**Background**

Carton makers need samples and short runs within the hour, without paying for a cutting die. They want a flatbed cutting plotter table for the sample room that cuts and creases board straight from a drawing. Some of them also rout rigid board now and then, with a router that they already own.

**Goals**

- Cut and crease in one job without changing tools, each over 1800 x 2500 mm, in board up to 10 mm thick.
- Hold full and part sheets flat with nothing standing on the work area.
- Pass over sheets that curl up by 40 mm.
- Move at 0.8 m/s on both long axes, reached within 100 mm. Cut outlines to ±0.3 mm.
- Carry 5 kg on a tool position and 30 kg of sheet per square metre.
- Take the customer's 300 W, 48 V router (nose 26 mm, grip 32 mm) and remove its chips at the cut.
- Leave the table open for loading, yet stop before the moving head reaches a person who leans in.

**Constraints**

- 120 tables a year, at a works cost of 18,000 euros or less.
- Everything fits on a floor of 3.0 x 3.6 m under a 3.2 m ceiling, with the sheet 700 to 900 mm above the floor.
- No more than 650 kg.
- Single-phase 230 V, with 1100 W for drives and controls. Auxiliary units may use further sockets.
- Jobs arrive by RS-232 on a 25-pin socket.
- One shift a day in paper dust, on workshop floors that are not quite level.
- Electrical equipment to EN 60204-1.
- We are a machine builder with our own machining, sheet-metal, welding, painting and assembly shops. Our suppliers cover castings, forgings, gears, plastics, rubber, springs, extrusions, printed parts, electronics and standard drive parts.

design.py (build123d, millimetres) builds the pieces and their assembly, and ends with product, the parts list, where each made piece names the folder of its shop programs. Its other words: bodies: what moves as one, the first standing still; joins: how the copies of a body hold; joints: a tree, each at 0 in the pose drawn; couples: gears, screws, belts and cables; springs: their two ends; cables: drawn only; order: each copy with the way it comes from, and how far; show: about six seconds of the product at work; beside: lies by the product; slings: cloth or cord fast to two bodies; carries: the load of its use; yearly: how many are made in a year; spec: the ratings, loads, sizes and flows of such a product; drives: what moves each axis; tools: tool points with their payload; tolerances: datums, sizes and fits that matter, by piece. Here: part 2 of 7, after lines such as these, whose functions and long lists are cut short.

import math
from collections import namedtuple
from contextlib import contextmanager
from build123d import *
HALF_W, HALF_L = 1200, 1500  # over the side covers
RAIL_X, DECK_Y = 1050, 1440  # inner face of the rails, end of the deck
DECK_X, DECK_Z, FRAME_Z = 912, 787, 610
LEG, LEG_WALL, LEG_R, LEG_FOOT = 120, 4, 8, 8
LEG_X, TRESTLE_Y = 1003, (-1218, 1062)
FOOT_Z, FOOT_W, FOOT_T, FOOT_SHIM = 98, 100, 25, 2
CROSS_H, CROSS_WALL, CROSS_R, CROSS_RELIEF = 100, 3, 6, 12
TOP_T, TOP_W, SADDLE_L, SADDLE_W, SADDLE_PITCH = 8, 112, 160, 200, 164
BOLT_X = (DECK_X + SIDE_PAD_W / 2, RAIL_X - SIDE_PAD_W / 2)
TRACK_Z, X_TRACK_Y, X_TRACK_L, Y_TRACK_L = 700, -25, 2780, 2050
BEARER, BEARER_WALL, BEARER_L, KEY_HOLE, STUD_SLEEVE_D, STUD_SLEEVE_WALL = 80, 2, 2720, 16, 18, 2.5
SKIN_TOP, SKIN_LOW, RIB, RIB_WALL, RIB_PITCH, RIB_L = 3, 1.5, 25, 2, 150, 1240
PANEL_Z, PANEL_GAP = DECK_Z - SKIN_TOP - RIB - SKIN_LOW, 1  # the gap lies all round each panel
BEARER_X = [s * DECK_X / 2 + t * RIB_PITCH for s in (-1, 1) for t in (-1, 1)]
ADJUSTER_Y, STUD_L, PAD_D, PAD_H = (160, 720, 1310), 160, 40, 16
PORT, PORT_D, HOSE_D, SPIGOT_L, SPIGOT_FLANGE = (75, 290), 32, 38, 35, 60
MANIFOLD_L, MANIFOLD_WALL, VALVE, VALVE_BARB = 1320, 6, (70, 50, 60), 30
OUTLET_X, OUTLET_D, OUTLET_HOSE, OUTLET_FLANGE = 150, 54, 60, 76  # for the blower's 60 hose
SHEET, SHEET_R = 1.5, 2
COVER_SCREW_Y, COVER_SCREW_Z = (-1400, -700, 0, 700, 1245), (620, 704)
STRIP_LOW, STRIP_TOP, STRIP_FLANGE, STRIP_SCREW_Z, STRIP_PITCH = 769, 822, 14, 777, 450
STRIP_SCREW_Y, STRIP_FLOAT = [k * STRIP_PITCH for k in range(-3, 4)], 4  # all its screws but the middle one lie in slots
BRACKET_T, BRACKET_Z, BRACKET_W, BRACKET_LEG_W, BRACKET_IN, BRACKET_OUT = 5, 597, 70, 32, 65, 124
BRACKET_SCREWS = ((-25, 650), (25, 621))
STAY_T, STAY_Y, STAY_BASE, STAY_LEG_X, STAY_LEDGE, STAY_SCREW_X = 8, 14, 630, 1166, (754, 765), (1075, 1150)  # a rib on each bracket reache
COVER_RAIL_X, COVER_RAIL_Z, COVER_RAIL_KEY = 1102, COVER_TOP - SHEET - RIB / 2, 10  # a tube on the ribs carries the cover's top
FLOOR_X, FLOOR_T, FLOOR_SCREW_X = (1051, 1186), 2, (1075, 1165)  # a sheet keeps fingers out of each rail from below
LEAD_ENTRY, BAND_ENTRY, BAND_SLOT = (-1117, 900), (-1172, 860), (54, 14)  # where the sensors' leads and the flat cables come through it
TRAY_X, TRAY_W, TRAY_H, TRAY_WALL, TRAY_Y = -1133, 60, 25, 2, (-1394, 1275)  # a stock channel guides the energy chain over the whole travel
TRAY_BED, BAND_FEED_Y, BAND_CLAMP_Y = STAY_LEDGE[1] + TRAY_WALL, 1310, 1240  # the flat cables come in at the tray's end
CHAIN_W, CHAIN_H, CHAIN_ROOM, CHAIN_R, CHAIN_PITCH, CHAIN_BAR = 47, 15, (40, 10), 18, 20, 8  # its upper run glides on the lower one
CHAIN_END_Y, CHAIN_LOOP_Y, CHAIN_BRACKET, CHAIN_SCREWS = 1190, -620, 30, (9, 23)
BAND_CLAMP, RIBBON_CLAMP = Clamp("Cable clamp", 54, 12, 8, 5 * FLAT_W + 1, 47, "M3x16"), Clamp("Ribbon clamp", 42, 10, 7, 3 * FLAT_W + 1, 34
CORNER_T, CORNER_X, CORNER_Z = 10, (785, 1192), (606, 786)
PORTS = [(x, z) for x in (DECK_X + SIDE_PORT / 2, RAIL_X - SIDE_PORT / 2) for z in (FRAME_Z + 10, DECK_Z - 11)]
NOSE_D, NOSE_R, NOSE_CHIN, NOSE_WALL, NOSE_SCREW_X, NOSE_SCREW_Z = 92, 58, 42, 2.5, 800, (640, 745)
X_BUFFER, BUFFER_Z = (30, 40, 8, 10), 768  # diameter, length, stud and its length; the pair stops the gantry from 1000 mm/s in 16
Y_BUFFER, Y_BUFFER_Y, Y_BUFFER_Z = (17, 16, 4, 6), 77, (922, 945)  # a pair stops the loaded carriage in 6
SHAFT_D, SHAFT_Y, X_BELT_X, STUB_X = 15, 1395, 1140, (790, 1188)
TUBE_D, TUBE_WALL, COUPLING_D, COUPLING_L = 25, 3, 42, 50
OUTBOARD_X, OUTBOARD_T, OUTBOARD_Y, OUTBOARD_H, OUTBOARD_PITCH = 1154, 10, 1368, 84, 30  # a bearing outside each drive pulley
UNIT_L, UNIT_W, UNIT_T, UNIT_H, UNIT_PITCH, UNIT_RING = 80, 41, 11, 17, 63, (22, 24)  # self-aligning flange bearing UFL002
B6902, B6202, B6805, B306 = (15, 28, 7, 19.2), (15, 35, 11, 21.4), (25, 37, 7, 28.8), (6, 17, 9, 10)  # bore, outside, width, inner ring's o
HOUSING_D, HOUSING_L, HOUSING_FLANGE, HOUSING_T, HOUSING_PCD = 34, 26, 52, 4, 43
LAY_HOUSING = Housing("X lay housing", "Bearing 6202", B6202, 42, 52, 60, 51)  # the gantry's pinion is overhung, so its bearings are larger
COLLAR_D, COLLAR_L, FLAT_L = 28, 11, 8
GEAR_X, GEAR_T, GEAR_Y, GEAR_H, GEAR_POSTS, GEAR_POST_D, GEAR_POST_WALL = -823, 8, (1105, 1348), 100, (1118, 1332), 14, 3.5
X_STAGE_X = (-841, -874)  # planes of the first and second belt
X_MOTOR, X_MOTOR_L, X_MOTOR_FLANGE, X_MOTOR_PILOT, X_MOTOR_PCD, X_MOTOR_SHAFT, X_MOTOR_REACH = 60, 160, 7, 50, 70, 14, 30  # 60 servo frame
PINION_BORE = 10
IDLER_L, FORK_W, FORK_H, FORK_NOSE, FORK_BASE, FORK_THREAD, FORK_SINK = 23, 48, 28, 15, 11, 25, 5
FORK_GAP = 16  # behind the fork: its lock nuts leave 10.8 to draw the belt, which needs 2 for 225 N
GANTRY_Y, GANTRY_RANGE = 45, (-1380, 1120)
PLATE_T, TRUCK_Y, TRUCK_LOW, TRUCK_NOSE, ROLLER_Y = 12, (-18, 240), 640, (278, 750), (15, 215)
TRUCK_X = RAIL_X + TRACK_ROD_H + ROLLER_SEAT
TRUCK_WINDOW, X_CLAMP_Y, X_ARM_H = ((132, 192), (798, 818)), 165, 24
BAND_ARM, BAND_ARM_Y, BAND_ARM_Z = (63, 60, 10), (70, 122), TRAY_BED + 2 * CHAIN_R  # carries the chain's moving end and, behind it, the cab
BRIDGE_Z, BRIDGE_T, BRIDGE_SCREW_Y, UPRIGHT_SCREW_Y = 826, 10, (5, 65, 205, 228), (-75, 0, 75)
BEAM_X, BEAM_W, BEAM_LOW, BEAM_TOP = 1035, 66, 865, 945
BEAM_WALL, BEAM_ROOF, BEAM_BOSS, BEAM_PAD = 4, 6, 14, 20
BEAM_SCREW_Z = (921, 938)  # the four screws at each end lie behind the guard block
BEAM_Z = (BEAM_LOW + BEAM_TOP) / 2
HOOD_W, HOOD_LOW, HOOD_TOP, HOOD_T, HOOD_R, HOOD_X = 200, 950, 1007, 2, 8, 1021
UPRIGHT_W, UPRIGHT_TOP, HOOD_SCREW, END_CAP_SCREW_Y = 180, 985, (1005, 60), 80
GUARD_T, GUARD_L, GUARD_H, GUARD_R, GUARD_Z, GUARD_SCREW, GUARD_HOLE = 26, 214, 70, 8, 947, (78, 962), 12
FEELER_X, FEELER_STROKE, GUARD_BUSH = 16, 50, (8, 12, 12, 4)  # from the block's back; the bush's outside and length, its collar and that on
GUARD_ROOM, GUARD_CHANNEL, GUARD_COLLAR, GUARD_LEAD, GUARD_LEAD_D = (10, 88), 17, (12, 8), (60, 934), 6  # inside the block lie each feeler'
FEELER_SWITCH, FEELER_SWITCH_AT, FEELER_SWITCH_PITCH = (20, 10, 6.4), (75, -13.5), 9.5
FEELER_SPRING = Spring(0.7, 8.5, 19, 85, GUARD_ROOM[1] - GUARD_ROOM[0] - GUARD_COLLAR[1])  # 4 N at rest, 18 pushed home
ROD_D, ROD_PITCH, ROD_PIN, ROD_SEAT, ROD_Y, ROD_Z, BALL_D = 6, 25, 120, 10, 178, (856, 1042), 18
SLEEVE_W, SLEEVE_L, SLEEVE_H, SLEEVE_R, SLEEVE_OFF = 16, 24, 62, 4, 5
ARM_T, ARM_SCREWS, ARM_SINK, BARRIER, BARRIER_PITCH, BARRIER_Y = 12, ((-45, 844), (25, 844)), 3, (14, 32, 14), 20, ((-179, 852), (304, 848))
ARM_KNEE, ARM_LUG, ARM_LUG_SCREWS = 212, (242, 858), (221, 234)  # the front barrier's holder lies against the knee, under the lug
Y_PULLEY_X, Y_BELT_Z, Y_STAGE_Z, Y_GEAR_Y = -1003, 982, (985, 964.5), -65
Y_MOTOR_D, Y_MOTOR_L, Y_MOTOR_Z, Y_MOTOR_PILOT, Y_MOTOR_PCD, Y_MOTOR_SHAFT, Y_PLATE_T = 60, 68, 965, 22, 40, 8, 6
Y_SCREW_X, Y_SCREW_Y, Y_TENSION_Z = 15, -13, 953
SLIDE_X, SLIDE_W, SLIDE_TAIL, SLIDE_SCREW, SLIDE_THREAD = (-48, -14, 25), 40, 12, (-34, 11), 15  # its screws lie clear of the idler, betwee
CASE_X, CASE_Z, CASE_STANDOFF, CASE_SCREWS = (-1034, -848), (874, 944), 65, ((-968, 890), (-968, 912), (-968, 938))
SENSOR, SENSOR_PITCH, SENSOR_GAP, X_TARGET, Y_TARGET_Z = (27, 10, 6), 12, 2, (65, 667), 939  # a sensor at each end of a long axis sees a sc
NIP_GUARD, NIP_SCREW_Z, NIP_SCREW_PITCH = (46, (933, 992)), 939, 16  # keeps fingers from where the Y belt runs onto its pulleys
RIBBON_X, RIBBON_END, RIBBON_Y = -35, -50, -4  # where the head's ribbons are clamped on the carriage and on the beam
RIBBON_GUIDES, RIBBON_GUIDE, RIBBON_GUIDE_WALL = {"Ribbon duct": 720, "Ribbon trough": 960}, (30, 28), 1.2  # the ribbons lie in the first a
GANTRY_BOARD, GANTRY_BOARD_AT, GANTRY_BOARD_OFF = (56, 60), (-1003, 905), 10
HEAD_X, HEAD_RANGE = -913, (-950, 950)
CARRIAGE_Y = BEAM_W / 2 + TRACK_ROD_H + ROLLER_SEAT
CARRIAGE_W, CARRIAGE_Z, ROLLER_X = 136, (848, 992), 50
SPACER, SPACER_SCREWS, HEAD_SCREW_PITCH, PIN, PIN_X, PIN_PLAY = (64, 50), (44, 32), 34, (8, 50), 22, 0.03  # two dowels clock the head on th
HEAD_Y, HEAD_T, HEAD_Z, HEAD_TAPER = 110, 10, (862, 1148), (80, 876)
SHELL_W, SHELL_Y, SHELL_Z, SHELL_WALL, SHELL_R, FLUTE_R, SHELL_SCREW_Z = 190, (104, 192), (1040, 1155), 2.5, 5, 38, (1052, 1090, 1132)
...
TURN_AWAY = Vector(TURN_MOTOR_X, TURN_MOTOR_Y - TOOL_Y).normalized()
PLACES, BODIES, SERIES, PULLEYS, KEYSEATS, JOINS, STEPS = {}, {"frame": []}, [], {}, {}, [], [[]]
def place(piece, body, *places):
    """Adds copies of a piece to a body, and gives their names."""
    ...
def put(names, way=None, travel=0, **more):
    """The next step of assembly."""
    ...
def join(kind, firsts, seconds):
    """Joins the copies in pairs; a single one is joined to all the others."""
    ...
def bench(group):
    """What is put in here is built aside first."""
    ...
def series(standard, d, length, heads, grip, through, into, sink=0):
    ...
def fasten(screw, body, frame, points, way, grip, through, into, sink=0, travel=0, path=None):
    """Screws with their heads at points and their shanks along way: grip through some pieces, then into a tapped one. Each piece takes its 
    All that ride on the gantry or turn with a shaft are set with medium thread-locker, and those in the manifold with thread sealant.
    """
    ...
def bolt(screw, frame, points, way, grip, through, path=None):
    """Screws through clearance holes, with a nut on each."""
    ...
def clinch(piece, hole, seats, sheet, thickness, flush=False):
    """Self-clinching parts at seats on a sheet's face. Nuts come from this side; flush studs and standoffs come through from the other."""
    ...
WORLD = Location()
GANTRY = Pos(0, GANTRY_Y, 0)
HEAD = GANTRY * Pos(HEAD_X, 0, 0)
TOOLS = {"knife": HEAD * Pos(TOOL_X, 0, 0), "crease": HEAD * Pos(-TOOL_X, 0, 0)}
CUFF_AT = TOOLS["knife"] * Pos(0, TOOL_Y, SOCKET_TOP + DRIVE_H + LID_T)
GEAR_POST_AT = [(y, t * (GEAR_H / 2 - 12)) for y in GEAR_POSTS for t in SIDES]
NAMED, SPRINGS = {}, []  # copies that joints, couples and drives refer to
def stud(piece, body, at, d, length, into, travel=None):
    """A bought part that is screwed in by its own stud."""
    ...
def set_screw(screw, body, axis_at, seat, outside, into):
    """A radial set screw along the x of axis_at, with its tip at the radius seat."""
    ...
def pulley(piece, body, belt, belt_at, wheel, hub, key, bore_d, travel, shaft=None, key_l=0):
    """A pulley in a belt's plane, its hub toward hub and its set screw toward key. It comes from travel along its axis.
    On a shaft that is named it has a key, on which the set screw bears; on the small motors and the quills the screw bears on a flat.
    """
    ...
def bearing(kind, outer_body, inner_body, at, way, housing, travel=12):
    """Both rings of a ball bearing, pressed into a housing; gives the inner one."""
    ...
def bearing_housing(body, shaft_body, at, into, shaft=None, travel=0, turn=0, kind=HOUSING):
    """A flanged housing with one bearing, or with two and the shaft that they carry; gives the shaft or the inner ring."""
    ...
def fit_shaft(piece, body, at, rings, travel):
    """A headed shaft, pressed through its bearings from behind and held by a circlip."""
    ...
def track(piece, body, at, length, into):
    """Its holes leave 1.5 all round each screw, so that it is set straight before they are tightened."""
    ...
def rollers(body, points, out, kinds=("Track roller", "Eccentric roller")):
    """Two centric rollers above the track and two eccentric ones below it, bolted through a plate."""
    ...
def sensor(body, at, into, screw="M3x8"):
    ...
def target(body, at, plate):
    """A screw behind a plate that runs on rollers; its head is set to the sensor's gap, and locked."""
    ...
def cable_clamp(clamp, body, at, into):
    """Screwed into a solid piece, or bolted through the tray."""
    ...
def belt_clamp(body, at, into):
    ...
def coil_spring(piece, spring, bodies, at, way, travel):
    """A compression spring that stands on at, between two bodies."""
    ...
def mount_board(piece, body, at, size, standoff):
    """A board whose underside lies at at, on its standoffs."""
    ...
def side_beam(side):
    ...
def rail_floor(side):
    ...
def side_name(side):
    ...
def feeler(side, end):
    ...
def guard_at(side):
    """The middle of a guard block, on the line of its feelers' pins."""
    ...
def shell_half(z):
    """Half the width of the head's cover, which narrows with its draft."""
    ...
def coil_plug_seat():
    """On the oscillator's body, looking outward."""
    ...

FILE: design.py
def lay_trestles():
    for y in TRESTLE_Y:
        with bench(f"trestle at {y}") as trestle:  # MIG welded in a jig
            cross = put(place("Cross member", "frame", Pos(0, y, FRAME_Z - TOP_T - CROSS_H / 2)))
            legs = [put(place("Leg", "frame", Pos(s * LEG_X, y, 0) * half_turn(s)), X * s, 20)[0] for s in SIDES]
            top = put(place("Trestle top", "frame", Pos(0, y, FRAME_Z - TOP_T)), Z, 20)
            join("weld", legs, cross)
            join("weld", legs + cross, top)
            if y > 0:
                join("weld", put(place("Cabinet bar", "frame", Pos(-LEG_X, y - LEG / 2, SHELF_TOP - CABINET_T - BAR[1] / 2)), -Y, 20), legs[:1])
            put(place("Foot block", "frame", *[Pos(s * LEG_X, y, FOOT_Z) for s in SIDES]), -Z, 110)
            series("STUD", 16, FOOT_T, [Pos(s * LEG_X, y, FOOT_Z + FOOT_T / 2) for s in SIDES], 0, (), "Foot block")
            for t in SIDES:  # the shims are packed to suit the tube, whose seam lies beside the block
                put(place("Foot shim", "frame", *[stand((s * LEG_X, y + t * (LEG / 2 - LEG_WALL), FOOT_Z), Y * -t) for s in SIDES]), -Z, 110)
                fasten("ISO7380 M10x20", "frame", WORLD, [(s * LEG_X, y + t * LEG / 2, FOOT_Z) for s in SIDES], Y * -t, LEG_WALL + FOOT_SHIM, ["Leg"], "Foot block")
            for s in SIDES:
                with bench(f"foot at {s * LEG_X} {y}") as foot:
                    put(place("Levelling foot", "frame", Pos(s * LEG_X, y, 0)))
                    put(place("Nut M16", "frame", Pos(s * LEG_X, y, FOOT_Z - FOOT_T / 2 - NUT[16][1])), Z, 60)
                put(foot, -Z, 120)
        put(trestle, Z, 700)


def lay_frame():
    for s in SIDES:
        put(place(side_beam(s), "frame", Pos(s * RAIL_X, 0, FRAME_Z)), Z, 50)
        points = [(s * x, y + t * SADDLE_PITCH / 2, FRAME_Z - TOP_T) for x in BOLT_X for y in TRESTLE_Y for t in SIDES]
        fasten("ISO4762 M8x30", "frame", WORLD, points, Z, TOP_T, ["Trestle top"], side_beam(s))
        track("X track", "frame", stand((s * RAIL_X, X_TRACK_Y, TRACK_Z), X * s), X_TRACK_L, side_beam(s))
        put(place("Blue strip", "frame", half_turn(s) * Pos(RAIL_X, 0, STRIP_LOW)), X * s, 60)
        fasten("ISO7380 M4x10", "frame", half_turn(s), [(RAIL_X + SHEET, y, STRIP_SCREW_Z) for y in STRIP_SCREW_Y], -X, SHEET, ["Blue strip"], side_beam(s))
        for y in COVER_SCREW_Y:
            with bench(f"bracket {s} {y}") as unit:
                bracket = put(place("Cover bracket", "frame", Pos(s * RAIL_X, y, BRACKET_Z) * half_turn(s)))
                clinch("Clinch nut M10", CLINCH[10][0], [stand((s * (HALF_W - SHEET - BRACKET_T), y, z), X * -s) for z in COVER_SCREW_Z], bracket, BRACKET_T)
                put(place("Cover rib", "frame", Pos(s * RAIL_X, y + STAY_Y, BRACKET_Z + BRACKET_T) * half_turn(s)), Z, 30)
                fasten("ISO10642 M5x16", "frame", WORLD, [(s * x, y + STAY_Y, BRACKET_Z) for x in STAY_SCREW_X], Z, BRACKET_T, ["Cover bracket"], "Cover rib")
            put(unit, X * s, 60)
        points = [(s * (RAIL_X + BRACKET_T), y + dy, z) for y in COVER_SCREW_Y for dy, z in BRACKET_SCREWS]
        fasten("ISO4762 M6x16", "frame", WORLD, points, X * -s, BRACKET_T, ["Cover bracket"], side_beam(s))
        floor = put(place(rail_floor(s), "frame", Pos(s * RAIL_X, 0, BRACKET_Z - FLOOR_T)), -Z, 60)
        points = [(s * x, y, BRACKET_Z - FLOOR_T) for x in FLOOR_SCREW_X for y in COVER_SCREW_Y]
        fasten("ISO7380 M4x6", "frame", WORLD, points, Z, FLOOR_T, [rail_floor(s)], "Cover bracket")
        if s < 0:
            join("snap", put(place("Grommet", "frame", stand((*LEAD_ENTRY, BRACKET_Z - FLOOR_T), -Z)), -Z, 15), floor)
            join("snap", put(place("Slot grommet", "frame", stand((*BAND_ENTRY, BRACKET_Z - FLOOR_T), -Z, Y)), -Z, 15), floor)
    ribs = [y + STAY_Y for y in COVER_SCREW_Y]
    put(place("Cable tray", "frame", Pos(TRAY_X, TRAY_Y[0], STAY_LEDGE[1])), -Y, 2750)
    fasten("ISO10642 M3x8", "frame", WORLD, [(TRAY_X, y, TRAY_BED) for y in ribs], -Z, TRAY_WALL, ["Cable tray"], "Cover rib")
    cable_clamp(BAND_CLAMP, "frame", Pos(TRAY_X, BAND_CLAMP_Y, TRAY_BED), "Cable tray")
    for s in SIDES:
        put(place("Cover rail", "frame", Pos(s * (COVER_RAIL_X + RIB / 2), 0, COVER_RAIL_Z) * Rot(0, 90 - 90 * s, 0)), Z, 40)
        fasten("ISO4762 M5x12", "frame", WORLD, [(s * (COVER_RAIL_X + RIB - RIB_WALL), y, COVER_RAIL_Z) for y in ribs], X * s, RIB_WALL, ["Cover rail"], "Cover rib", travel=40)
    for y in GANTRY_RANGE:
        sensor("frame", stand((-RAIL_X, y + X_TARGET[0], X_TARGET[1]), -X), side_beam(-1), "M3x10")


def lay_x_drive():
    first, second = stand((X_STAGE_X[0], X_LAY_Y, TRACK_Z), X, -Y), stand((X_STAGE_X[1], SHAFT_Y, TRACK_Z), X, -Y)
    for s in SIDES:
        rings = bearing_housing("frame", "x shaft", stand((s * RAIL_X, SHAFT_Y, TRACK_Z), X * s, Z), side_beam(s))
        stub = put(place("Stub shaft", "x shaft", stand((s * STUB_X[0], SHAFT_Y, TRACK_Z), X * s, -Y)), X * -s, 300)
        rings += bearing_housing("frame", "x shaft", stand((s * DECK_X, SHAFT_Y, TRACK_Z), X * -s, Z), side_beam(s), travel=160)
        join("press", rings, stub)
        for x, out in ((RAIL_X + HOUSING_T, 1), (DECK_X - HOUSING_T, -1)):
            at = stand((s * x, SHAFT_Y, TRACK_Z), X * (s * out), -Y)
            put(place("Shaft collar", "x shaft", at), X * (s * out), 145)
            set_screw("ISO4026 M5x6", "x shaft", at * Pos(0, 0, (COLLAR_L + 1) / 2), SHAFT_D / 2 - 1, COLLAR_D / 2, "Shaft collar")
        belt = stand((s * X_BELT_X, SHAFT_Y, TRACK_Z), X, -Y)
        NAMED["x pulley", s] = pulley("Drive pulley", "x shaft", X_LONG, belt, 0, X * -s, -Y, SHAFT_D, X * (s * 70), stub, 25)
        NAMED["stub", s] = stub
    pulley("X shaft wheel", "x shaft", X_SECOND, second, 0, -X, -Y, SHAFT_D, X * 115, NAMED["stub", -1], 25)
    with bench("x gear") as gear:
        put(place("X gear plate", "frame", Pos(GEAR_X, 0, TRACK_Z)))
        shaft = bearing_housing("frame", "x lay shaft", stand((GEAR_X, X_LAY_Y, TRACK_Z), -X, Z), "X gear plate", "X lay shaft", kind=LAY_HOUSING)
        at = stand((GEAR_X + GEAR_T, X_MOTOR_Y, TRACK_Z), -X, Z)
        rotor = put(place("X motor", "frame", at) + place("X motor rotor", "x rotor", at), X, 60)[1:]
        bolt("ISO4762 M5x20", at, [(x, y, -X_MOTOR_FLANGE) for x, y in ring_of(4, X_MOTOR_PCD, 45)], Z, X_MOTOR_FLANGE + GEAR_T, ["X motor", "X gear plate"])
        pulley("X lay wheel", "x lay shaft", X_FIRST, first, 0, -X, Z, SHAFT_D, X * -65, shaft, 25)
        pulley("X motor pulley", "x rotor", X_FIRST, first, 1, X, Z, X_MOTOR_SHAFT, X * -35, rotor, 16)
        put(place("X first belt", "frame", first), in_place="wound")
        pulley("X lay pinion", "x lay shaft", X_SECOND, second, 1, -X, Z, PINION_BORE, X * -40, shaft, 16)
    put(place("Gear post", "frame", *[stand((-DECK_X, y, TRACK_Z + z), X) for y, z in GEAR_POST_AT]), X, 60)
    put(gear, X, 120)
    put(place("X second belt", "frame", second), in_place="wound")  # over the stub shaft's free end and past the end of the plate
    points = [(GEAR_X + GEAR_T, y, TRACK_Z + z) for y, z in GEAR_POST_AT]
    fasten("ISO4762 M6x110", "frame", WORLD, points, -X, GEAR_X + GEAR_T + DECK_X, ["X gear plate", "Gear post"], side_beam(-1))
    under = TRACK_Z - GEAR_H / 2
    put(place("X gear guard", "frame", Pos(GEAR_X, GEAR_Y[0], under)), path=[[0, 0, -3], [0, -450, 0]])
    points = [(GEAR_X + GEAR_T / 2, sum(GEAR_Y) / 2 + k * 80, under - SHEET) for k in (-1, 0, 1)]
    fasten("ISO7380 M4x10", "frame", WORLD, points, Z, SHEET, ["X gear guard"], "X gear plate")
    tube = put(place("Cross tube", "x shaft", Pos(0, SHAFT_Y, TRACK_Z)), Z, 120)
    for s in SIDES:  # two-piece clamp couplings; one is slackened to square the beam
        at = stand((s * STUB_X[0], SHAFT_Y, TRACK_Z), X * s, Z)
        halves = put(place("Coupling half", "x shaft", at), Z, 30) + put(place("Tapped coupling half", "x shaft", at), -Z, 25)
        fasten("ISO4762 M5x16", "x shaft", at, [(8, y, z) for y, z in grid_of(32, COUPLING_L / 2)], -X, 8.5, ["Coupling half"], "Tapped coupling half", sink=12)
        join("clamp", halves, tube)
        join("clamp", halves, NAMED["stub", s])


def lay_y_drive():
    first = GANTRY * stand((Y_LAY_X, Y_GEAR_Y, Y_STAGE_Z[0]), Z)
    second = GANTRY * stand((Y_PULLEY_X, 0, Y_STAGE_Z[1]), Z, Vector(Y_LAY_X - Y_PULLEY_X, Y_GEAR_Y))
    long = GANTRY * Pos(Y_PULLEY_X, 0, Y_BELT_Z)
    roof, floor = [GANTRY * stand((Y_PULLEY_X, 0, z), way, -X) for z, way in ((BEAM_TOP, Z), (BEAM_LOW, -Z))]
    rings = [bearing_housing("gantry", "y shaft", at, "Beam", turn=90)[0] for at in (roof, floor)]
    shaft = fit_shaft("Y drive shaft", "y shaft", roof, rings, 150)
    put(place("Y lay plate", "gantry", GANTRY * Pos(Y_LAY_X, Y_GEAR_Y, BEAM_TOP)), Z, 30)
    fasten("ISO4762 M5x12", "gantry", GANTRY, [(Y_LAY_X + s * Y_SCREW_X, Y_SCREW_Y, BEAM_TOP + Y_PLATE_T) for s in SIDES], -Z, Y_PLATE_T, ["Y lay plate"], "Beam")
    lay = bearing_housing("gantry", "y lay shaft", GANTRY * stand((Y_LAY_X, Y_GEAR_Y, BEAM_TOP + Y_PLATE_T), Z, -Y), "Y lay plate", "Y lay shaft")
    with bench("y motor") as motor:
        at = GANTRY * stand((Y_MOTOR_X, Y_GEAR_Y, Y_MOTOR_Z), Z, -Y)
        put(place("Y motor bracket", "gantry", GANTRY * Pos(Y_MOTOR_X, Y_GEAR_Y, BEAM_TOP)))
        put(place("Y motor", "gantry", at) + place("Y motor rotor", "y rotor", at), -Z, 60)
        fasten("ISO7380 M4x12", "gantry", at, [(x, y, Y_PLATE_T) for x, y in ring_of(4, Y_MOTOR_PCD, 45)], -Z, Y_PLATE_T, ["Y motor bracket"], "Y motor")
    put(motor, Z, 60)
    top = Y_MOTOR_Z + Y_PLATE_T
    fasten("ISO4762 M5x35", "gantry", GANTRY, [(Y_MOTOR_X + s * Y_SCREW_X, Y_SCREW_Y, top) for s in SIDES], -Z, top - BEAM_TOP, ["Y motor bracket"], "Beam")
    pulley("Y shaft wheel", "y shaft", Y_SECOND, second, 0, -Z, -X, SHAFT_D, Z * 55, shaft, 16)
    pulley("Y lay pinion", "y lay shaft", Y_SECOND, second, 1, Z, -Y, PINION_BORE, Z * 45, lay, 16)
    put(place("Y second belt", "gantry", second), in_place="wound")
    NAMED["y pulley"] = pulley("Drive pulley", "y shaft", Y_LONG, long, 0, Z, -X, SHAFT_D, Z * 35, shaft, 25)
    pulley("Y lay wheel", "y lay shaft", Y_FIRST, first, 0, Z, -Y, PINION_BORE, Z * 25, lay, 16)
    pulley("Y motor pulley", "y rotor", Y_FIRST, first, 1, Z, -Y, Y_MOTOR_SHAFT, Z * 25)
    put(place("Y first belt", "gantry", first), in_place="wound")
    seat = Y_BELT_Z - IDLER_L / 2
    put(place("Idler slide", "gantry", GANTRY * Pos(Y_IDLER_X, 0, BEAM_TOP)), Z, 30)
    at = GANTRY * Pos(Y_IDLER_X, 0, seat)
    NAMED["y idler"] = put(place("Idler pulley", "y idler", at) + place("Idler sleeve", "gantry", at), Z, 30)[0]
    fasten("ISO7380 M8x35", "gantry", at, [(0, 0, IDLER_L)], -Z, IDLER_L, (), "Idler slide")
    put(place("Y belt", "gantry", long), in_place="wound")
    for x, s in ((Y_PULLEY_X, 1), (Y_IDLER_X, 1), (Y_IDLER_X, -1)):  # the motor's case closes the fourth side
        at = GANTRY * Pos(x, s * BEAM_W / 2, NIP_SCREW_Z) * half_turn(s)
        put(place("Nip guard", "gantry", at), Y * s, 10)
        fasten("ISO7380 M4x8", "gantry", at, [(t * NIP_SCREW_PITCH / 2, SHEET, 0) for t in SIDES], -Y, SHEET, ["Nip guard"], "Beam")
    back = -BEAM_W / 2
    at = GANTRY * stand((GANTRY_BOARD_AT[0], back, GANTRY_BOARD_AT[1]), -Y)
    for x, y in board_holes(GANTRY_BOARD):
        stud("Standoff M3x10", "gantry", at * Pos(x, y, 0), 3, 6, "Beam")
    mount_board("Gantry board", "gantry", at * Pos(0, 0, GANTRY_BOARD_OFF), GANTRY_BOARD, "Standoff M3x10")
    for x, z in CASE_SCREWS:
        stud("Standoff M4x65", "gantry", GANTRY * stand((x, back, z), -Y), 4, 6, "Beam")
    put(place("Motor case", "gantry", GANTRY * Pos(CASE_X[1], back - CASE_STANDOFF - SHEET, CASE_Z[0])), -Y, 80)
    fasten("ISO7380 M4x8", "gantry", GANTRY, [(x, back - CASE_STANDOFF - SHEET, z) for x, z in CASE_SCREWS], Y, SHEET, ["Motor case"], "Standoff M4x65")


def lay_carriage():
    face = CARRIAGE_Y + PLATE_T
    put(place("Carriage plate", "carriage", HEAD * Pos(0, CARRIAGE_Y, BEAM_Z)))
    rollers("carriage", [(HEAD * Pos(s * ROLLER_X, CARRIAGE_Y, BEAM_Z)).position for s in SIDES], Y)
    target("carriage", HEAD * stand((0, CARRIAGE_Y, Y_TARGET_Z), -Y), "Carriage plate")
    cable_clamp(RIBBON_CLAMP, "carriage", HEAD * Pos(RIBBON_X, CARRIAGE_Y + PLATE_T / 2, CARRIAGE_Z[1]), "Carriage plate")
    with bench("head spacer") as unit:
        spacer = put(place("Head spacer", "carriage", HEAD * Pos(0, face, BEAM_Z)))
        join("press", put(place("Locating pin", "carriage", *[HEAD * stand((s * PIN_X, (face + HEAD_Y - PIN[1]) / 2 - 1, BEAM_Z), Y) for s in SIDES]), Y, PIN[1]), spacer)
    put(unit, Y, 30)
    fasten("ISO4762 M6x30", "carriage", HEAD, [(x, HEAD_Y - 10, BEAM_Z + z) for x, z in grid_of(*SPACER_SCREWS)], -Y, HEAD_Y - 10 - face, ["Head spacer"], "Carriage plate", sink=10)
    put(place("Y belt arm", "carriage", HEAD * Pos(0, CLAMP_FACE, Y_BELT_Z)), -Y, 30)
    fasten("ISO4762 M5x25", "carriage", HEAD, [(s * 10, face, Y_BELT_Z) for s in SIDES], -Y, PLATE_T, ["Carriage plate"], "Y belt arm")


def lay_truck(s):
    mid, foot, out = TRUCK_X + PLATE_T / 2, BEAM_X + PLATE_T / 2, X * s
    put(place("Truck plate", "gantry", GANTRY * Pos(s * mid, 0, TRACK_Z)))
    axles = [Vector(s * TRUCK_X, GANTRY_Y + y, TRACK_Z) for y in ROLLER_Y]
    if s < 0:  # grooved rollers guide the gantry on this side; on the other, plain ones float across their rods and take up the gauge
        rollers("gantry", axles, out)
    else:
        rollers("gantry", axles, out, ("Plain roller", "Plain eccentric roller"))
    put(place("X belt arm", "gantry", GANTRY * Pos(s * X_BELT_X, X_CLAMP_Y, TRACK_Z + CLAMP_FACE) * half_turn(s)), out, 30)
    fasten("ISO4762 M6x25", "gantry", GANTRY, [(s * TRUCK_X, X_CLAMP_Y + t * 12, TRACK_Z + CLAMP_FACE + X_ARM_H / 2) for t in SIDES], out, PLATE_T, ["Truck plate"], "X belt arm")
    if s < 0:
        target("gantry", GANTRY * stand((-TRUCK_X, *X_TARGET), X), "Truck plate")
        middle = BAND_ARM_Y[0] + BAND_ARM[1] / 2
        put(place("Cable arm", "gantry", GANTRY * Pos(-TRUCK_X - PLATE_T, middle, BAND_ARM_Z)), out, 30)
        fasten("ISO4762 M5x20", "gantry", GANTRY, [(-TRUCK_X, middle + t * BAND_ARM[1] / 5, BAND_ARM_Z - BAND_ARM[2] / 2) for t in SIDES], out, PLATE_T, ["Truck plate"], "Cable arm")
        cable_clamp(BAND_CLAMP, "gantry", GANTRY * Pos(TRAY_X, BAND_ARM_Y[1], BAND_ARM_Z), "Cable arm")
    put(place("Bridge", "gantry", GANTRY * Pos(s * BEAM_X, 0, BRIDGE_Z + BRIDGE_T / 2) * Rot(0, 90 - 90 * s, 0)), Z, 30)
    fasten("ISO7380 M6x25", "gantry", GANTRY, [(s * mid, y, BRIDGE_Z + BRIDGE_T) for y in BRIDGE_SCREW_Y], -Z, BRIDGE_T, ["Bridge"], "Truck plate")
    put(place("Upright", "gantry", GANTRY * half_turn(s) * Pos(BEAM_X, 0, BRIDGE_Z + BRIDGE_T)), Z, 30)
    fasten("ISO4762 M6x25", "gantry", GANTRY, [(s * foot, y, BRIDGE_Z) for y in UPRIGHT_SCREW_Y], Z, BRIDGE_T, ["Bridge"], "Upright")
    for z in Y_BUFFER_Z:
        stud("Y buffer", "gantry", GANTRY * stand((s * BEAM_X, Y_BUFFER_Y, z), -out), *Y_BUFFER[2:], "Upright")
    put(place("Sensor arm", "gantry", GANTRY * Pos(s * (BEAM_X - ARM_T / 2), 0, BRIDGE_Z)), -out, 30)
    fasten("ISO7380 M4x16", "gantry", GANTRY, [(s * (BEAM_X - ARM_T + ARM_SINK), y, z) for y, z in ARM_SCREWS], out, ARM_T - ARM_SINK, ["Sensor arm"], "Upright", sink=ARM_SINK)
    put(place("Barrier holder", "gantry", GANTRY * Pos(s * (BEAM_X - ARM_T / 2), 0, BRIDGE_Z)), Y, 40)
    fasten("ISO10642 M4x20", "gantry", GANTRY, [(s * (BEAM_X - ARM_T / 2), y, ARM_LUG[1]) for y in ARM_LUG_SCREWS], -Z, ARM_LUG[1] - BARRIER_Y[1][1], ["Sensor arm"], "Barrier holder")
    for (y, z), seat in zip(BARRIER_Y, ("Sensor arm", "Barrier holder")):
        at = GANTRY * Pos(s * (BEAM_X - ARM_T / 2), y, z) * half_turn(s)
        put(place("Light barrier", "gantry", at), Z, 20)
        fasten("ISO4762 M3x16", "gantry", at, [(0, t * BARRIER_PITCH / 2, BARRIER[2] - 4) for t in SIDES], -Z, BARRIER[2] - 4, ["Light barrier"], seat, sink=4)


def lay_guard(s):
    """Each feeler slides on its three pins against a spring. At rest its collar holds a switch shut; 5 of travel opens both channels of the stop circuit."""
    at, back = guard_at(s), X * -s
    with bench(f"guard {s}") as guard:
        guard_block = put(place("Guard block", "gantry", at))
        for t in SIDES:
            end, body, out = at * half_turn(t), feeler(s, t), Y * (s * t)
            heights, collar = [k * ROD_PITCH for k in (-1, 0, 1)], at * stand((0, t * (GUARD_ROOM[1] - GUARD_COLLAR[1]), 0), Y * t, -X)
            join("press", put(place("Guard bush", "gantry", *[end * stand((0, GUARD_L / 2, z), Y) for z in heights]), out, 20), guard_block)
            NAMED[body] = put(place("Guard collar", body, collar), back, 30)[0]
            coil_spring("Guard spring", FEELER_SPRING, ("gantry", body), end * stand((0, GUARD_ROOM[0], 0), Y), back, 30)
            with bench(body) as unit:
                sleeve = put(place("Guard sleeve", body, end * Pos(0, ROD_Y, 0)))
                start = ROD_Y - SLEEVE_L / 2 - SLEEVE_OFF + ROD_SEAT - ROD_PIN
                join("press", put(place("Guard pin", body, *[end * stand((0, start, z), Y) for z in heights]), -out, 15), sleeve)
                rod = put(place("Guard rod", body, end * Pos(0, ROD_Y, ROD_Z[0] - GUARD_Z)), Z, 130)
                set_screw("ISO4026 M4x4", body, end * Pos(0, ROD_Y, 0) * Rot(0, 0, 90), ROD_D / 2, SLEEVE_L / 2 - SLEEVE_OFF, "Guard sleeve")
                join("press", put(place("Guard ball", body, end * Pos(0, ROD_Y, ROD_Z[1] - GUARD_Z)), Z, 15), rod)
            put(unit, out, 70)
            set_screw("ISO4026 M3x3", body, collar * Pos(0, 0, GUARD_COLLAR[1] / 2), ROD_D / 2, GUARD_COLLAR[0] / 2, "Guard collar")
            seat = at * Pos(0, t * FEELER_SWITCH_AT[0], FEELER_SWITCH_AT[1]) * half_turn(t)
            put(place("Feeler switch", "gantry", seat), back, 30)
            points = [(-FEELER_SWITCH[2] / 2, t * FEELER_SWITCH_AT[0] + u * FEELER_SWITCH_PITCH / 2, FEELER_SWITCH_AT[1] - 2) for u in SIDES]
            fasten("ISO4762 M2x10", "gantry", at, points, X, FEELER_SWITCH[2], ["Feeler switch"], "Guard block", travel=25)
    put(guard, X * s, 30)
    fasten("ISO7380 M6x35", "gantry", at, [(GUARD_T - FEELER_X, t * GUARD_SCREW[0], GUARD_SCREW[1] - GUARD_Z) for t in SIDES], -X, GUARD_T, ["Guard block"], "Upright")

def lay_gantry():
    outer = BEAM_X + PLATE_T
    with bench("gantry") as gantry:
        beam = put(place("Beam", "gantry", GANTRY * Pos(0, 0, BEAM_Z)))
        track("Y track", "gantry", GANTRY * stand((0, BEAM_W / 2, BEAM_Z), Y), Y_TRACK_L, "Beam")
        for x in HEAD_RANGE:
            sensor("gantry", GANTRY * stand((x, BEAM_W / 2, Y_TARGET_Z), Y), "Beam")
        cable_clamp(RIBBON_CLAMP, "gantry", GANTRY * Pos(RIBBON_END, RIBBON_Y, BEAM_TOP) * Rot(0, 0, 90), "Beam")
        for s, (guide, length) in zip(SIDES, RIBBON_GUIDES.items()):
            join("glue", put(place(guide, "gantry", GANTRY * Pos(RIBBON_END + s * (length / 2 + RIBBON_CLAMP.width), RIBBON_Y, BEAM_TOP)), Z, 40), beam)
        with bench("carriage") as carriage:
            lay_carriage()
        put(carriage, -X, 260)
        lay_y_drive()
        belt_clamp("carriage", HEAD * stand((0, CLAMP_FACE, Y_BELT_Z), -Y), "Y belt arm")
        for s in SIDES:
            with bench(f"truck {s}") as truck:
                lay_truck(s)
            put(truck, X * s, 60)
            ports = [(s * outer, y, z) for y in about(BEAM_W - BEAM_BOSS) for z in BEAM_SCREW_Z]
            fasten("ISO10642 M6x25", "gantry", GANTRY, ports, X * -s, PLATE_T, ["Upright"], "Beam")
        series("STUD", 6, SLIDE_THREAD, [GANTRY * stand((Y_IDLER_X + SLIDE_X[2], 0, Y_TENSION_Z), X)], 0, (), "Idler slide")
        fasten("ISO4762 M6x30", "gantry", GANTRY, [(outer, 0, Y_TENSION_Z)], -X, PLATE_T, ["Upright"], None)  # it draws the Y belt tight, then the slide is clamped
        points = [(Y_IDLER_X + SLIDE_SCREW[0], s * SLIDE_SCREW[1], BEAM_TOP + SLIDE_TAIL / 2) for s in SIDES]
        fasten("ISO4762 M5x12", "gantry", GANTRY, points, -Z, SLIDE_TAIL / 2, (), "Beam", sink=SLIDE_TAIL / 2)
        for s in SIDES:
            lay_guard(s)
            put(place("Beam end cap", "gantry", GANTRY * half_turn(s) * Pos(HOOD_X, 0, HOOD_LOW)), Z, 70)
            points = [(s * (outer - PLATE_T / 2), t * END_CAP_SCREW_Y, UPRIGHT_TOP + 2) for t in SIDES]
            fasten("ISO7380 M3x8", "gantry", GANTRY, points, -Z, 2, ["Beam end cap"], "Upright", sink=10)
        put(place("Beam cover", "gantry", GANTRY * Pos(0, 0, HOOD_LOW)), Z, 70)
        fasten("TAPPING 2.9x9.5", "gantry", GANTRY, [(x, y, HOOD_TOP) for x, y in grid_of(2 * HOOD_SCREW[0], 2 * HOOD_SCREW[1])], -Z, HOOD_T, ["Beam cover"], "Beam end cap")
    put(gantry, -Y, 1900)


def lay_chain():
    """The energy chain is drawn into its tray from the open end, and screwed down by its two brackets."""
    floor = (CHAIN_H - CHAIN_ROOM[1]) / 2
    put(place("Energy chain", "frame", Pos(TRAY_X, 0, TRAY_BED)), in_place="threaded")
    bolt("ISO10642 M3x10", WORLD, [(TRAY_X, CHAIN_END_Y + y, TRAY_BED + floor) for y in CHAIN_SCREWS], -Z, floor + TRAY_WALL, ["Energy chain", "Cable tray"])
    fasten("ISO10642 M3x10", "gantry", GANTRY, [(TRAY_X, BAND_ARM_Y[0] + y, BAND_ARM_Z + floor) for y in CHAIN_SCREWS], -Z, floor, ["Energy chain"], "Cable arm")


def lay_end(e):
    for s in SIDES:
        with bench(f"corner {s} {e}") as corner:
            put(place("Corner plate", "frame", Pos(s * RAIL_X, e * (DECK_Y + CORNER_T / 2), TRACK_Z) * half_turn(s)))
            stud("X buffer", "frame", stand((s * (TRUCK_X + PLATE_T / 2), e * DECK_Y, BUFFER_Z), Y * -e), *X_BUFFER[2:], "Corner plate")
        put(corner, Y * e, 60)
        fasten("ISO10642 M6x25", "frame", WORLD, [(s * x, e * (DECK_Y + CORNER_T), z) for x, z in PORTS], Y * -e, CORNER_T, ["Corner plate"], side_beam(s))
    put(place("End cover", "frame", half_turn(e) * Pos(0, DECK_Y, FRAME_Z)), Y * e, 30)
    fasten("ISO4762 M6x20", "frame", WORLD, [(s * NOSE_SCREW_X, e * DECK_Y, z) for s in SIDES for z in NOSE_SCREW_Z], Y * e, CORNER_T, ["Corner plate"], "End cover")


def lay_x_belts():
    """Each belt goes over its drive pulley and its idler; then the fork and the outboard bearing close them in."""
    outer, idler_y = DECK_Y + CORNER_T, SHAFT_Y - X_LONG.span
    for s in SIDES:
        body, out, cheeks = f"x idler {side_name(s)} side", X * s, [s * X_BELT_X + t * (FORK_W + IDLER_L) / 4 for t in SIDES]
        at, reach = stand((s * (X_BELT_X - IDLER_L / 2), idler_y, TRACK_Z), out), (FORK_W + IDLER_L) / 2 - FORK_SINK
        NAMED["x idler", s] = put(place("Idler pulley", body, at) + place("Idler sleeve", "frame", at), path=[[0, 40, 0], [s * 100, 0, 0]])[0]
        NAMED["x belt", s] = put(place("X belt", "frame", stand((s * X_BELT_X, SHAFT_Y, TRACK_Z), X, -Y)), in_place="wound")[0]
        put(place("Idler fork", "frame", Pos(s * X_BELT_X, idler_y, TRACK_Z) * Rot(0, 90 - 90 * s, 0)), path=[[0, 0, -45], [0, 60, 0], [s * 120, 0, 0]])
        fasten("ISO7380 M8x40", "frame", at, [(0, 0, reach)], -Z, reach, (), "Idler fork", travel=90)
        put(place("Nut M6", "frame", *[stand((x, -DECK_Y, TRACK_Z), Y) for x in cheeks]), out, 120)
        series("STUD", 6, FORK_THREAD, [stand((x, FORK_GAP - DECK_Y, TRACK_Z), -Y) for x in cheeks], 0, (), "Idler fork")
        fasten("ISO4017 M6x40", "frame", WORLD, [(x, -outer, TRACK_Z) for x in cheeks], Y, CORNER_T, ["Corner plate"], None)  # threaded to the head, for the lock nuts
        belt_clamp("gantry", GANTRY * stand((s * X_BELT_X, X_CLAMP_Y, TRACK_Z + CLAMP_FACE), -Z, Y), "X belt arm")
        middle, seat = s * (OUTBOARD_X + OUTBOARD_T / 2), stand((s * (OUTBOARD_X + OUTBOARD_T), SHAFT_Y, TRACK_Z), out, Z)
        put(place("Outboard plate", "frame", Pos(middle, SHAFT_Y, TRACK_Z) * Rot(0, 90 - 90 * s, 0)), out, 60)
        fasten("ISO4762 M6x25", "frame", WORLD, [(middle, outer, TRACK_Z + t * OUTBOARD_PITCH / 2) for t in SIDES], -Y, CORNER_T, ["Corner plate"], "Outboard plate")
        put(place("Flange bearing", "frame", seat) + place("Flange bearing ring", "x shaft", seat), out, 40)  # screwed down where the shaft holds it
        fasten("ISO4762 M6x20", "frame", seat, [(t * UNIT_PITCH / 2, 0, UNIT_T) for t in SIDES], -Z, UNIT_T, ["Flange bearing"], "Outboard plate")
        set_screw("ISO4026 M4x4", "x shaft", seat * Pos(0, 0, (UNIT_H + UNIT_RING[1]) / 2) * Rot(0, 0, 90 * s), SHAFT_D / 2, UNIT_RING[0] / 2, "Flange bearing ring")


def lay_deck():
    with bench("manifold") as manifold:
        z = FRAME_Z - BEARER / 2
        tube = put(place("Manifold", "frame", Pos(0, 0, z)))
        join("weld", put(place("Outlet spigot", "frame", stand((OUTLET_X, 0, z - BEARER / 2), -Z)), -Z, 20), tube)
        for s in SIDES:
            join("press", put(place("Manifold plug", "frame", stand((s * MANIFOLD_L / 2, 0, z), X * s)), X * s, 20), tube)
            seats = [stand((t * DECK_X / 2 + s * PORT[0], s * BEARER / 2, z), Y * s) for t in SIDES]
            put(place("Zone valve", "frame", *seats), Y * s, 30)
            for seat in seats:
                fasten("ISO4762 M5x12", "frame", seat, [(t * (VALVE[0] / 2 - 6), 0, 6) for t in SIDES], -Z, 6, ["Zone valve"], "Manifold")
    for x in BEARER_X:
        with bench(f"bearer at {x:g}") as unit:  # the sleeves carry the deck nuts' squeeze through the thin tube
            bearer = put(place("Deck bearer", "frame", Pos(x, 0, FRAME_Z + BEARER / 2)))
            join("weld", put(place("Stud sleeve", "frame", *[Pos(x, s * y, FRAME_Z) for s in SIDES for y in ADJUSTER_Y]), Z, BEARER + 5), bearer)
            for s in SIDES:
                join("press", put(place("Bearer plug", "frame", stand((x, s * BEARER_L / 2, FRAME_Z + BEARER / 2), Y * s)), Y * s, 15), bearer)
        put(unit, Z, 200)
    floor = FRAME_Z + BEARER_WALL
    fasten("ISO4762 M8x12", "frame", WORLD, [(x, y, floor) for x in BEARER_X for y in TRESTLE_Y], -Z, BEARER_WALL, ["Deck bearer"], "Trestle top")
    put(manifold, -Z, 120)
    fasten("ISO4762 M5x8", "frame", WORLD, [(x, 0, floor) for x in BEARER_X], -Z, BEARER_WALL, ["Deck bearer"], "Manifold")
    spots = [(x, s * y) for x in BEARER_X for s in SIDES for y in ADJUSTER_Y]
    put(place("Deck stud", "frame", *[Pos(x, y, PANEL_Z - 2) for x, y in spots]), Z, STUD_L)
    put(place("Nut M12", "frame", *[Pos(x, y, FRAME_Z + BEARER) for x, y in spots]), Z, 70)
    put(place("Nut M12", "frame", *[Pos(x, y, FRAME_Z - NUT[12][1]) for x, y in spots]), -Z, 25)
    pads = dict(zip(spots, put(place("Deck pad", "frame", *[Pos(x, y, PANEL_Z - PAD_H) for x, y in spots]), Z, 20)))
    series("STUD", 12, PAD_H, [Pos(*spots[0], PANEL_Z)], 0, (), "Deck pad")
    skins = []
    for s in SIDES:
        for e in SIDES:
            at = Pos(s * DECK_X / 2, 0, PANEL_Z) * half_turn(e)
            with bench(f"panel {s} {e}") as panel:  # bonded with epoxy on a flat bed
                low, core = put(place("Lower skin", "frame", at)), at * Pos(0, 0, SKIN_LOW + RIB / 2)
                tubes = put(place("Edge tube", "frame", *[core * Pos(t * ((DECK_X - RIB) / 2 - PANEL_GAP), DECK_Y / 2, 0) for t in SIDES]), Z, 30)
                tubes = tubes + put(place("End tube", "frame", *[core * Pos(0, y, 0) for y in about(DECK_Y - RIB - 2 * PANEL_GAP, DECK_Y / 2)]), Z, 30)
                tubes += put(place("Rib tube", "frame", *[core * Pos(k * RIB_PITCH, DECK_Y / 2, 0) for k in range(-2, 3)]), Z, 30)
                top = put(place("Upper skin", "frame", at * Pos(0, 0, SKIN_LOW + RIB)), Z, 20)
                join("glue", tubes[:2] + tubes[:2][::-1], tubes[2:4])
                join("glue", tubes, low)
                join("glue", tubes, top)
                join("glue", put(place("Spigot", "frame", at * stand((*PORT, 0), -Z)), -Z, 20), low)
            put(panel, Z, 300)
            join("glue", [pad for (x, y), pad in pads.items() if x * s > 0 and y * e > 0], low)
            skins += top
    join("glue", put(place("Felt", "frame", Pos(0, 0, DECK_Z)), Z, 10), skins)  # laid on double-sided tape and peeled off when worn


def lay_lift(tool, at):
    lift, screw = tool + " lift", tool + " screw"
    put(place("Lift rail", "carriage", at * stand((GUIDE_X, HEAD_FACE, GUIDE_Z + GUIDE_L / 2), Y, Z)), Y, 30)
    points = [(GUIDE_X, HEAD_FACE + 3.5, GUIDE_Z + (k + 0.5) * GUIDE_PITCH) for k in range(GUIDE_L // GUIDE_PITCH)]
    fasten("ISO4762 M3x10", "carriage", at, points, -Y, 3.5, ["Lift rail"], "Head plate", sink=4.5)
    sensor("carriage", at * stand((LIFT_TARGET[0], HEAD_FACE, LIFT_TARGET[1]), Y, Z), "Head plate")
    with bench(tool + " slide") as slide:
        put(place("Lift plate", lift, at * Pos(0, BLOCK_Y, BLOCK_Z)))
        put(place("Lift runner", lift, *[at * stand((GUIDE_X, HEAD_FACE, z), Y, Z) for z in GUIDE_AT]), -Y, 20)
        points = [(GUIDE_X + x, BLOCK_Y - 3.5, middle + z) for middle in GUIDE_AT for x, z in grid_of(GUIDE_HOLES, GUIDE_HOLES)]
        fasten("ISO4762 M3x8", lift, at, points, -Y, LIFT_PLATE_T - 3.5, ["Lift plate"], "Lift runner", sink=3.5)
        spindle_block = put(place("Spindle block", lift, at * Pos(0, TOOL_Y, BLOCK_Z)), Y, 20)
        series("STUD", 4, ROUTER_THREAD, [at * stand((s * PARK_SCREW, TOOL_Y + 1, BLOCK_Z + PARK_T / 2), Y) for s in SIDES], 0, (), "Spindle block")
        fasten("ISO4762 M4x14", lift, at, [(x, BLOCK_Y - LIFT_PLATE_T, z) for x, z in BLOCK_SCREWS], Y, LIFT_PLATE_T, ["Lift plate"], "Spindle block")
        fasten("ISO4762 M6x8", lift, at, [(LIFT_TARGET[0], BLOCK_Y - LIFT_PLATE_T, LIFT_TARGET[1])], Y, 0, (), "Lift plate")  # the lift sensor sees its head
        stud("Spring eye", lift, at * Pos(GUIDE_X, BLOCK_Y - LIFT_PLATE_T / 2, LIFT_PLATE_TOP), 3, 6, "Lift plate")
        sensor(lift, at * stand((24, TOOL_Y - 9, BLOCK_Z), -Z, Y), "Spindle block")
        rings = bearing("Bearing 6805", lift, tool + " quill", at * Pos(0, TOOL_Y, BLOCK_Z + BLOCK_LIP), Z, spindle_block, BLOCK_H)
        put(place("Bearing spacer", lift, at * Pos(0, TOOL_Y, BLOCK_Z + BLOCK_LIP + B6805[2])), Z, BLOCK_H)
        with bench(tool + " quill") as spindle:  # the upper bearing is pressed on while the quill stands on its flange
            quill, upper = put(place("Quill", tool + " quill", at * Pos(0, TOOL_Y, QUILL_Z) * Rot(0, 0, 90))), at * Pos(0, TOOL_Y, BLOCK_TOP - PILOT_L - B6805[2])
            outer, inner = put(place("Bearing 6805 outer ring", lift, upper) + place("Bearing 6805 inner ring", tool + " quill", upper), -Z, 100)
        put(spindle, Z, 100)
        join("press", [outer], spindle_block)
        join("press", rings + [inner], quill)
        join("snap", put(place("Circlip 25", tool + " quill", at * stand((0, TOOL_Y, BLOCK_Z + BLOCK_LIP), -Z)), -Z, 60), quill)
        put(place("Ball screw", screw, at * Pos(*SCREW_AT, MOUNT_Z[0])) + place("Ball nut", lift, at * Pos(*SCREW_AT, BLOCK_TOP)), Z, 140)
        points = [(SCREW_AT[0] + x, SCREW_AT[1] + y, BLOCK_TOP + NUT_FLANGE[2]) for a in (30, -30) for x, y in ring_of(2, NUT_PCD, a)]
        fasten("ISO4762 M3x10", lift, at, points, -Z, NUT_FLANGE[2], ["Ball nut"], "Spindle block")
    put(slide, path=[[0, 0, 115], [0, 60, 0]])  # its runners go onto the rail from the top
    put(place("Lift stop", "carriage", at * Pos(*SCREW_AT, STOP_Z)), -Z, 40)
    fasten("ISO10642 M5x20", "carriage", at, [(SCREW_AT[0] + s * STOP_PITCH / 2, HEAD_Y, STOP_Z + STOP_T / 2) for s in SIDES], Y, HEAD_T, ["Head plate"], "Lift stop")
    seat = at * stand((*SCREW_AT, STOP_Z), -Z)
    put(place("Lift brake", "carriage", seat) + place("Lift brake disc", screw, seat), -Z, 25)
    fasten("ISO4762 M2.5x20", "carriage", seat, [(x, y, BRAKE_H) for x, y in ring_of(3, BRAKE_PCD, 30)], -Z, BRAKE_H, ["Lift brake"], "Lift stop")
    with bench(tool + " mount") as mount:
        lift_mount = put(place("Lift mount", "carriage", at * Pos(*SCREW_AT, MOUNT_Z[0])))
        ring = bearing("Screw bearing", "carriage", screw, at * Pos(*SCREW_AT, MOUNT_Z[0]), -Z, lift_mount)
        under = at * Pos(*SCREW_AT, MOUNT_Z[0] - RETAINER[2])
        put(place("Bearing retainer", "carriage", under), -Z, 10)
        fasten("ISO7380 M3x8", "carriage", under, [(s * RETAINER_PITCH / 2, 0, 0) for s in SIDES], Z, RETAINER[2], ["Bearing retainer"], "Lift mount")
    put(mount, Z, 150)
    join("press", ring, [f"Ball screw-{len(PLACES['Ball screw'])}"])
    fasten("ISO10642 M5x20", "carriage", at, [(SCREW_AT[0], HEAD_Y, z) for z in (MOUNT_Z[0] + 10, MOUNT_Z[1] - 10)], Y, HEAD_T, ["Head plate"], "Lift mount")
    put(place("Lock nut", screw, at * Pos(*SCREW_AT, MOUNT_Z[0] + B306[2])), Z, 60)
    coupling = put(place("Bellows coupling", screw, at * Pos(*SCREW_AT, MOUNT_Z[0] + 18)), Z, 60)
    seat = at * stand((*SCREW_AT, MOUNT_Z[1]), -Z)
    rotor = put(place("Lift motor", "carriage", seat) + place("Lift motor rotor", screw, seat), Z, 40)[1]
    join("clamp", coupling, [rotor, f"Ball screw-{len(PLACES['Ball screw'])}"])
    fasten("ISO4762 M3x10", "carriage", seat, [(x, y, -4) for x, y in grid_of(SERVO_HOLES, SERVO_HOLES)], Z, 4, ["Lift motor"], "Lift mount")
    stud("Spring post", "carriage", at * stand((GUIDE_X, HEAD_FACE, SPRING_Z[1] + 2), Y), 3, 6, "Head plate")
    put(place("Lift spring", lift, at * Pos(GUIDE_X, BLOCK_Y - LIFT_PLATE_T / 2, SPRING_Z[0])), Y, 30)


def lay_turn(tool, at):
    """The belt runs open under the block: its motor pulls with 20 N, 50 at most. The motor is drawn back in its slots before its screws are set."""
    lift, quill, rotor = tool + " lift", tool + " quill", tool + " turn rotor"
    face = (TURN_MOTOR_X, TURN_MOTOR_Y, BLOCK_Z + TURN_FLOOR)
    seat, belt = at * stand(face, -Z, TURN_AWAY), at * stand((0, TOOL_Y, TURN_BELT_Z), Z, TURN_AWAY)
    put(place("Turn motor", lift, seat) + place("Turn motor rotor", rotor, at * stand(face, -Z, -X)), Z, 70)
    pulley("Turn pinion", rotor, TURN, belt, 1, Z, -X, SERVO_SHAFT, Z * -20)
    pulley("Turn wheel", quill, TURN, belt, 0, Z, Y, B6805[0], Z * -50)
    put(place("Turn belt", lift, belt), in_place="wound")
    fasten("ISO4762 M3x12", lift, seat, [(x, y, TURN_FLOOR) for x, y in ring_of(3, SERVO_PCD)], -Z, TURN_FLOOR, (), "Turn motor")


def lay_oscillator(axis):
    """It is lowered into the socket complete with its blade; a V on the nose leads the rod's pin, and the blade's screw under it, into the keyway."""
    lift, tip, tail = "knife lift", axis * Pos(0, 0, KNIFE_ROD_Z[0]), axis * Pos(0, 0, TUNING_Z)
    with bench("oscillator") as oscillator:
        body = put(place("Oscillator body", lift, axis * Pos(0, 0, SOCKET_TOP)))
        join("press", put(place("Rod bush", lift, axis * Pos(0, 0, SOCKET_TOP + DRIVE_FLOOR - ROD_BUSH[1])), Z, 90), body)
        with bench("knife rod") as unit:
            rod = put(place("Knife rod", "blade", tip))
            join("press", put(place("Knife pin", "blade", axis * stand((-KNIFE_ROD_D / 2 - KNIFE_PIN_OUT, 0, KNIFE_PIN_Z), X)), -Y, 15), rod)
        put(unit, -Z, 40)
        series("STUD", 6, 10, [axis * Pos(0, 0, KNIFE_ROD_Z[1])], 0, (), "Knife rod")
        put(place("Oscillator coil", lift, axis * Pos(0, 0, SOCKET_TOP + DRIVE_FLOOR)) + place("Oscillator plunger", "blade", axis * Pos(0, 0, KNIFE_ROD_Z[1])), Z, 90)
        put(place("Thrust bearing", lift, axis * Pos(0, 0, COIL_TOP)), Z, 40)  # on these two the springs turn with the blade; each is one piece
        coil_spring("Tuning spring", TUNING_SPRING, (lift, "blade"), axis * Pos(0, 0, COIL_TOP + THRUST[2]), Z, 40)
        series("STUD", TUNING_NUT[2], TUNING_NUT[1], [tail * Pos(0, 0, TUNING_NUT[1])], 0, (), "Tuning nut")
        put(place("Tuning nut", "blade", tail), Z, 15)
        coil_spring("Tuning spring", TUNING_SPRING, ("blade", lift), tail * Pos(0, 0, TUNING_NUT[1]), Z, 15)
        put(place("Thrust bearing", lift, axis * Pos(0, 0, LID_SEAT - THRUST[2])), Z, 15)
        lid = put(place("Oscillator lid", lift, axis * Pos(0, 0, SOCKET_TOP + DRIVE_H)), Z, 55)  # pressed onto the coil while its screws are set
        for turn in (0, 120, 240):
            set_screw("ISO4026 M4x5", lift, axis * Pos(0, 0, SOCKET_TOP + DRIVE_H - 10) * Rot(0, 0, turn), COIL_D / 2, DRIVE_D / 2, "Oscillator body")
        join("press", put(place("Oscillator plug", lift, axis * Pos(0, 0, SOCKET_TOP) * coil_plug_seat()), Plane(axis * coil_plug_seat()).z_dir, 10), body)
        put(place("Blade", "blade", tip), -Z, 20)
        set_screw("ISO4026 M3x3", "blade", tip * Pos(0, 0, BLADE_SHANK / 2) * half_turn(-1), BLADE_D / 2 - 0.5, KNIFE_ROD_D / 2, "Knife rod")
        with bench("hose cuff") as unit:
            cuff = put(place("Hose cuff", lift, CUFF_AT))
            join("clamp", put(place("Hose clip", lift, *[CUFF_AT * Pos(0, 0, z) * Rot(0, 0, 90) for z in CLIP_Z]), -Z, 40), cuff)
        put(unit, Z, 40)
        join("press", cuff, lid)
    put(oscillator, Z, 220)
    coil_spring("Shoe spring", SHOE_SPRING, ("shoe", "knife quill"), axis * Pos(0, 0, SHOE_Z[0] + SHOE_FLOOR), -Z, 35)
    put(place("Glide shoe", "shoe", axis * Pos(0, 0, SHOE_Z[0])), -Z, 50)
    fasten("ISO4762 M3x4", "knife quill", axis, [(NOSE_BODY[0] / 2, 0, SHOE_SCREW_Z)], -X, 0, (), "Knife nose")  # its head runs in the shoe's slot


def lay_tool(tool, at):
    lift, quill, axis = tool + " lift", tool + " quill", at * Pos(0, TOOL_Y, 0) * Rot(0, 0, 90)
    put(place("Bearing cap", lift, axis * Pos(0, 0, BLOCK_TOP)), Z, 20)
    put(place("Tool socket", lift, axis * Pos(0, 0, BLOCK_TOP + RING_H)), Z, 20)
    head = BLOCK_TOP + 44
    fasten("ISO4762 M3x50", lift, axis, [(x, y, head) for x, y in ring_of(3, SOCKET_PCD)], -Z, head - BLOCK_TOP, ["Tool socket", "Bearing cap"], "Spindle block", sink=10)
    with bench(tool + " tool") as insert:
        shank = put(place("Knife nose" if tool == "knife" else "Creasing fork", quill, axis * Pos(0, 0, QUILL_Z)))
        join("press", put(place("Tool pin", quill, axis * stand((TOOL_PIN_AT[0], 0, QUILL_Z + TOOL_PIN_AT[1]), X)), Y, 15), shank)
        if tool == "crease":
            hub = at * stand((0, TOOL_Y, WHEEL_Z), X)
            with bench("creasing wheel") as wheel:
                rim = put(place("Creasing wheel", "wheel", hub))
                join("press", put(place("Wheel bush", "wheel", hub * Pos(0, 0, -WHEEL_BUSH[1] / 2)), X, 10), rim)
            put(wheel, -Z, 30)
            join("press", put(place("Wheel pin", quill, hub * Pos(0, 0, -CREASE_D / 2)), X, 25), shank)
    put(insert, -Z, 40)
    set_screw("ISO4026 M4x5", quill, axis * Pos(0, 0, TOOL_SCREW_Z), TOOL_BORE / 2 - 1, B6805[0] / 2, "Quill")
    if tool == "knife":
        lay_oscillator(axis)
    else:
        put(place("Socket knob", lift, axis * Pos(0, 0, SOCKET_TOP)), Z, 40)
    set_screw("ISO4026 M5x12", lift, axis * Pos(0, 0, SOCKET_TOP - 7), SOCKET_BORE / 2, SOCKET_NECK[0] / 2, "Tool socket")


def lay_head():
    with bench("head") as head:
        put(place("Head plate", "carriage", HEAD * Pos(0, HEAD_Y, BEAM_Z)))
        for tool, at in TOOLS.items():
            lay_lift(tool, at)
            lay_turn(tool, at)
        put(place("Pointer holder", "carriage", HEAD * Pos(0, TOOL_Y, HOLDER_Z[0])), Z, 200)
        fasten("ISO10642 M4x16", "carriage", HEAD, [(0, HEAD_Y, z) for z in (HOLDER_Z[0] + 5, HOLDER_Z[1] - 5)], Y, HEAD_T, ["Head plate"], "Pointer holder")
        at = HEAD * stand((HEAD_BOARD_AT[0], HEAD_FACE, HEAD_BOARD_AT[1]), Y, -X)
        for x, y in board_holes(HEAD_BOARD):
            stud("Standoff M3x30", "carriage", at * Pos(x, y, 0), 3, 6, "Head plate")
        mount_board("Head board", "carriage", at * Pos(0, 0, HEAD_BOARD_OFF), HEAD_BOARD, "Standoff M3x30")
        for tool, at in TOOLS.items():
            lay_tool(tool, at)
        at = HEAD * Pos(0, TOOL_Y, POINTER_Z[0])
        put(place("Pointer", "carriage", at) + place("Pointer tip", "carriage", at), Z, 60)
        set_screw("ISO4026 M4x5", "carriage", HEAD * Pos(0, TOOL_Y, sum(HOLDER_Z) / 2) * Rot(0, 0, 90), POINTER_D / 2, POINTER_RING / 2, "Pointer holder")
        at = HEAD * stand((0, HEAD_Y, PLUG_Z), -Y)
        put(place("Head plug", "carriage", at), -Y, 20)
        fasten("ISO4762 M3x16", "carriage", at, [(s * (PLUG[0] / 2 - 7), -6, PLUG[1] - 4) for s in SIDES], -Z, PLUG[1] - 4, ["Head plug"], "Head plate", sink=4)
        put(place("Head cover", "carriage", HEAD * Pos(0, SHELL_Y[0], SHELL_Z[0])), Z, 200)
        for s in SIDES:
            fasten("ISO7380 M3x8", "carriage", HEAD, [(s * shell_half(z), HEAD_Y + HEAD_T / 2, z) for z in SHELL_SCREW_Z], X * -s, SHELL_WALL + SHELL_PLAY, ["Head cover"], "Head plate")
    put(head, Y, 60)
    fasten("ISO4762 M6x25", "carriage", HEAD, [(0, HEAD_FACE, BEAM_Z + s * HEAD_SCREW_PITCH / 2) for s in SIDES], -Y, HEAD_T, ["Head plate"], "Head spacer")


def lay_connectors(face):
    at = stand((FAN_AT[0], face - CABINET_T, FAN_AT[1]), -Y)
    put(place("Fan", "frame", at), -Y, 30)
    bolt("ISO7380 M4x30", at, [(x, y, -CABINET_T) for x, y in grid_of(FAN_HOLES, FAN_HOLES)], Z, CABINET_T + FAN_T, ["Connector panel", "Fan"])
    at = stand((INLET_AT[0], face, INLET_AT[1]), Y, -X)
    put(place("Mains inlet", "frame", at) + place("Mains rocker", "frame", at), Y, 40)
    bolt("ISO10642 M3x8", at, [(s * 20, 0, INLET_FLANGE[2]) for s in SIDES], -Z, INLET_FLANGE[2] + CABINET_T, ["Mains inlet", "Connector panel"])
    at = stand((SERIAL_AT[0], face, SERIAL_AT[1]), Y)
    put(place("Serial socket", "frame", at), Y, 40)
    bolt("ISO7380 M3x6", at, [(0, s * 23.5, 1) for s in SIDES], -Z, 1 + CABINET_T, ["Serial socket", "Connector panel"])
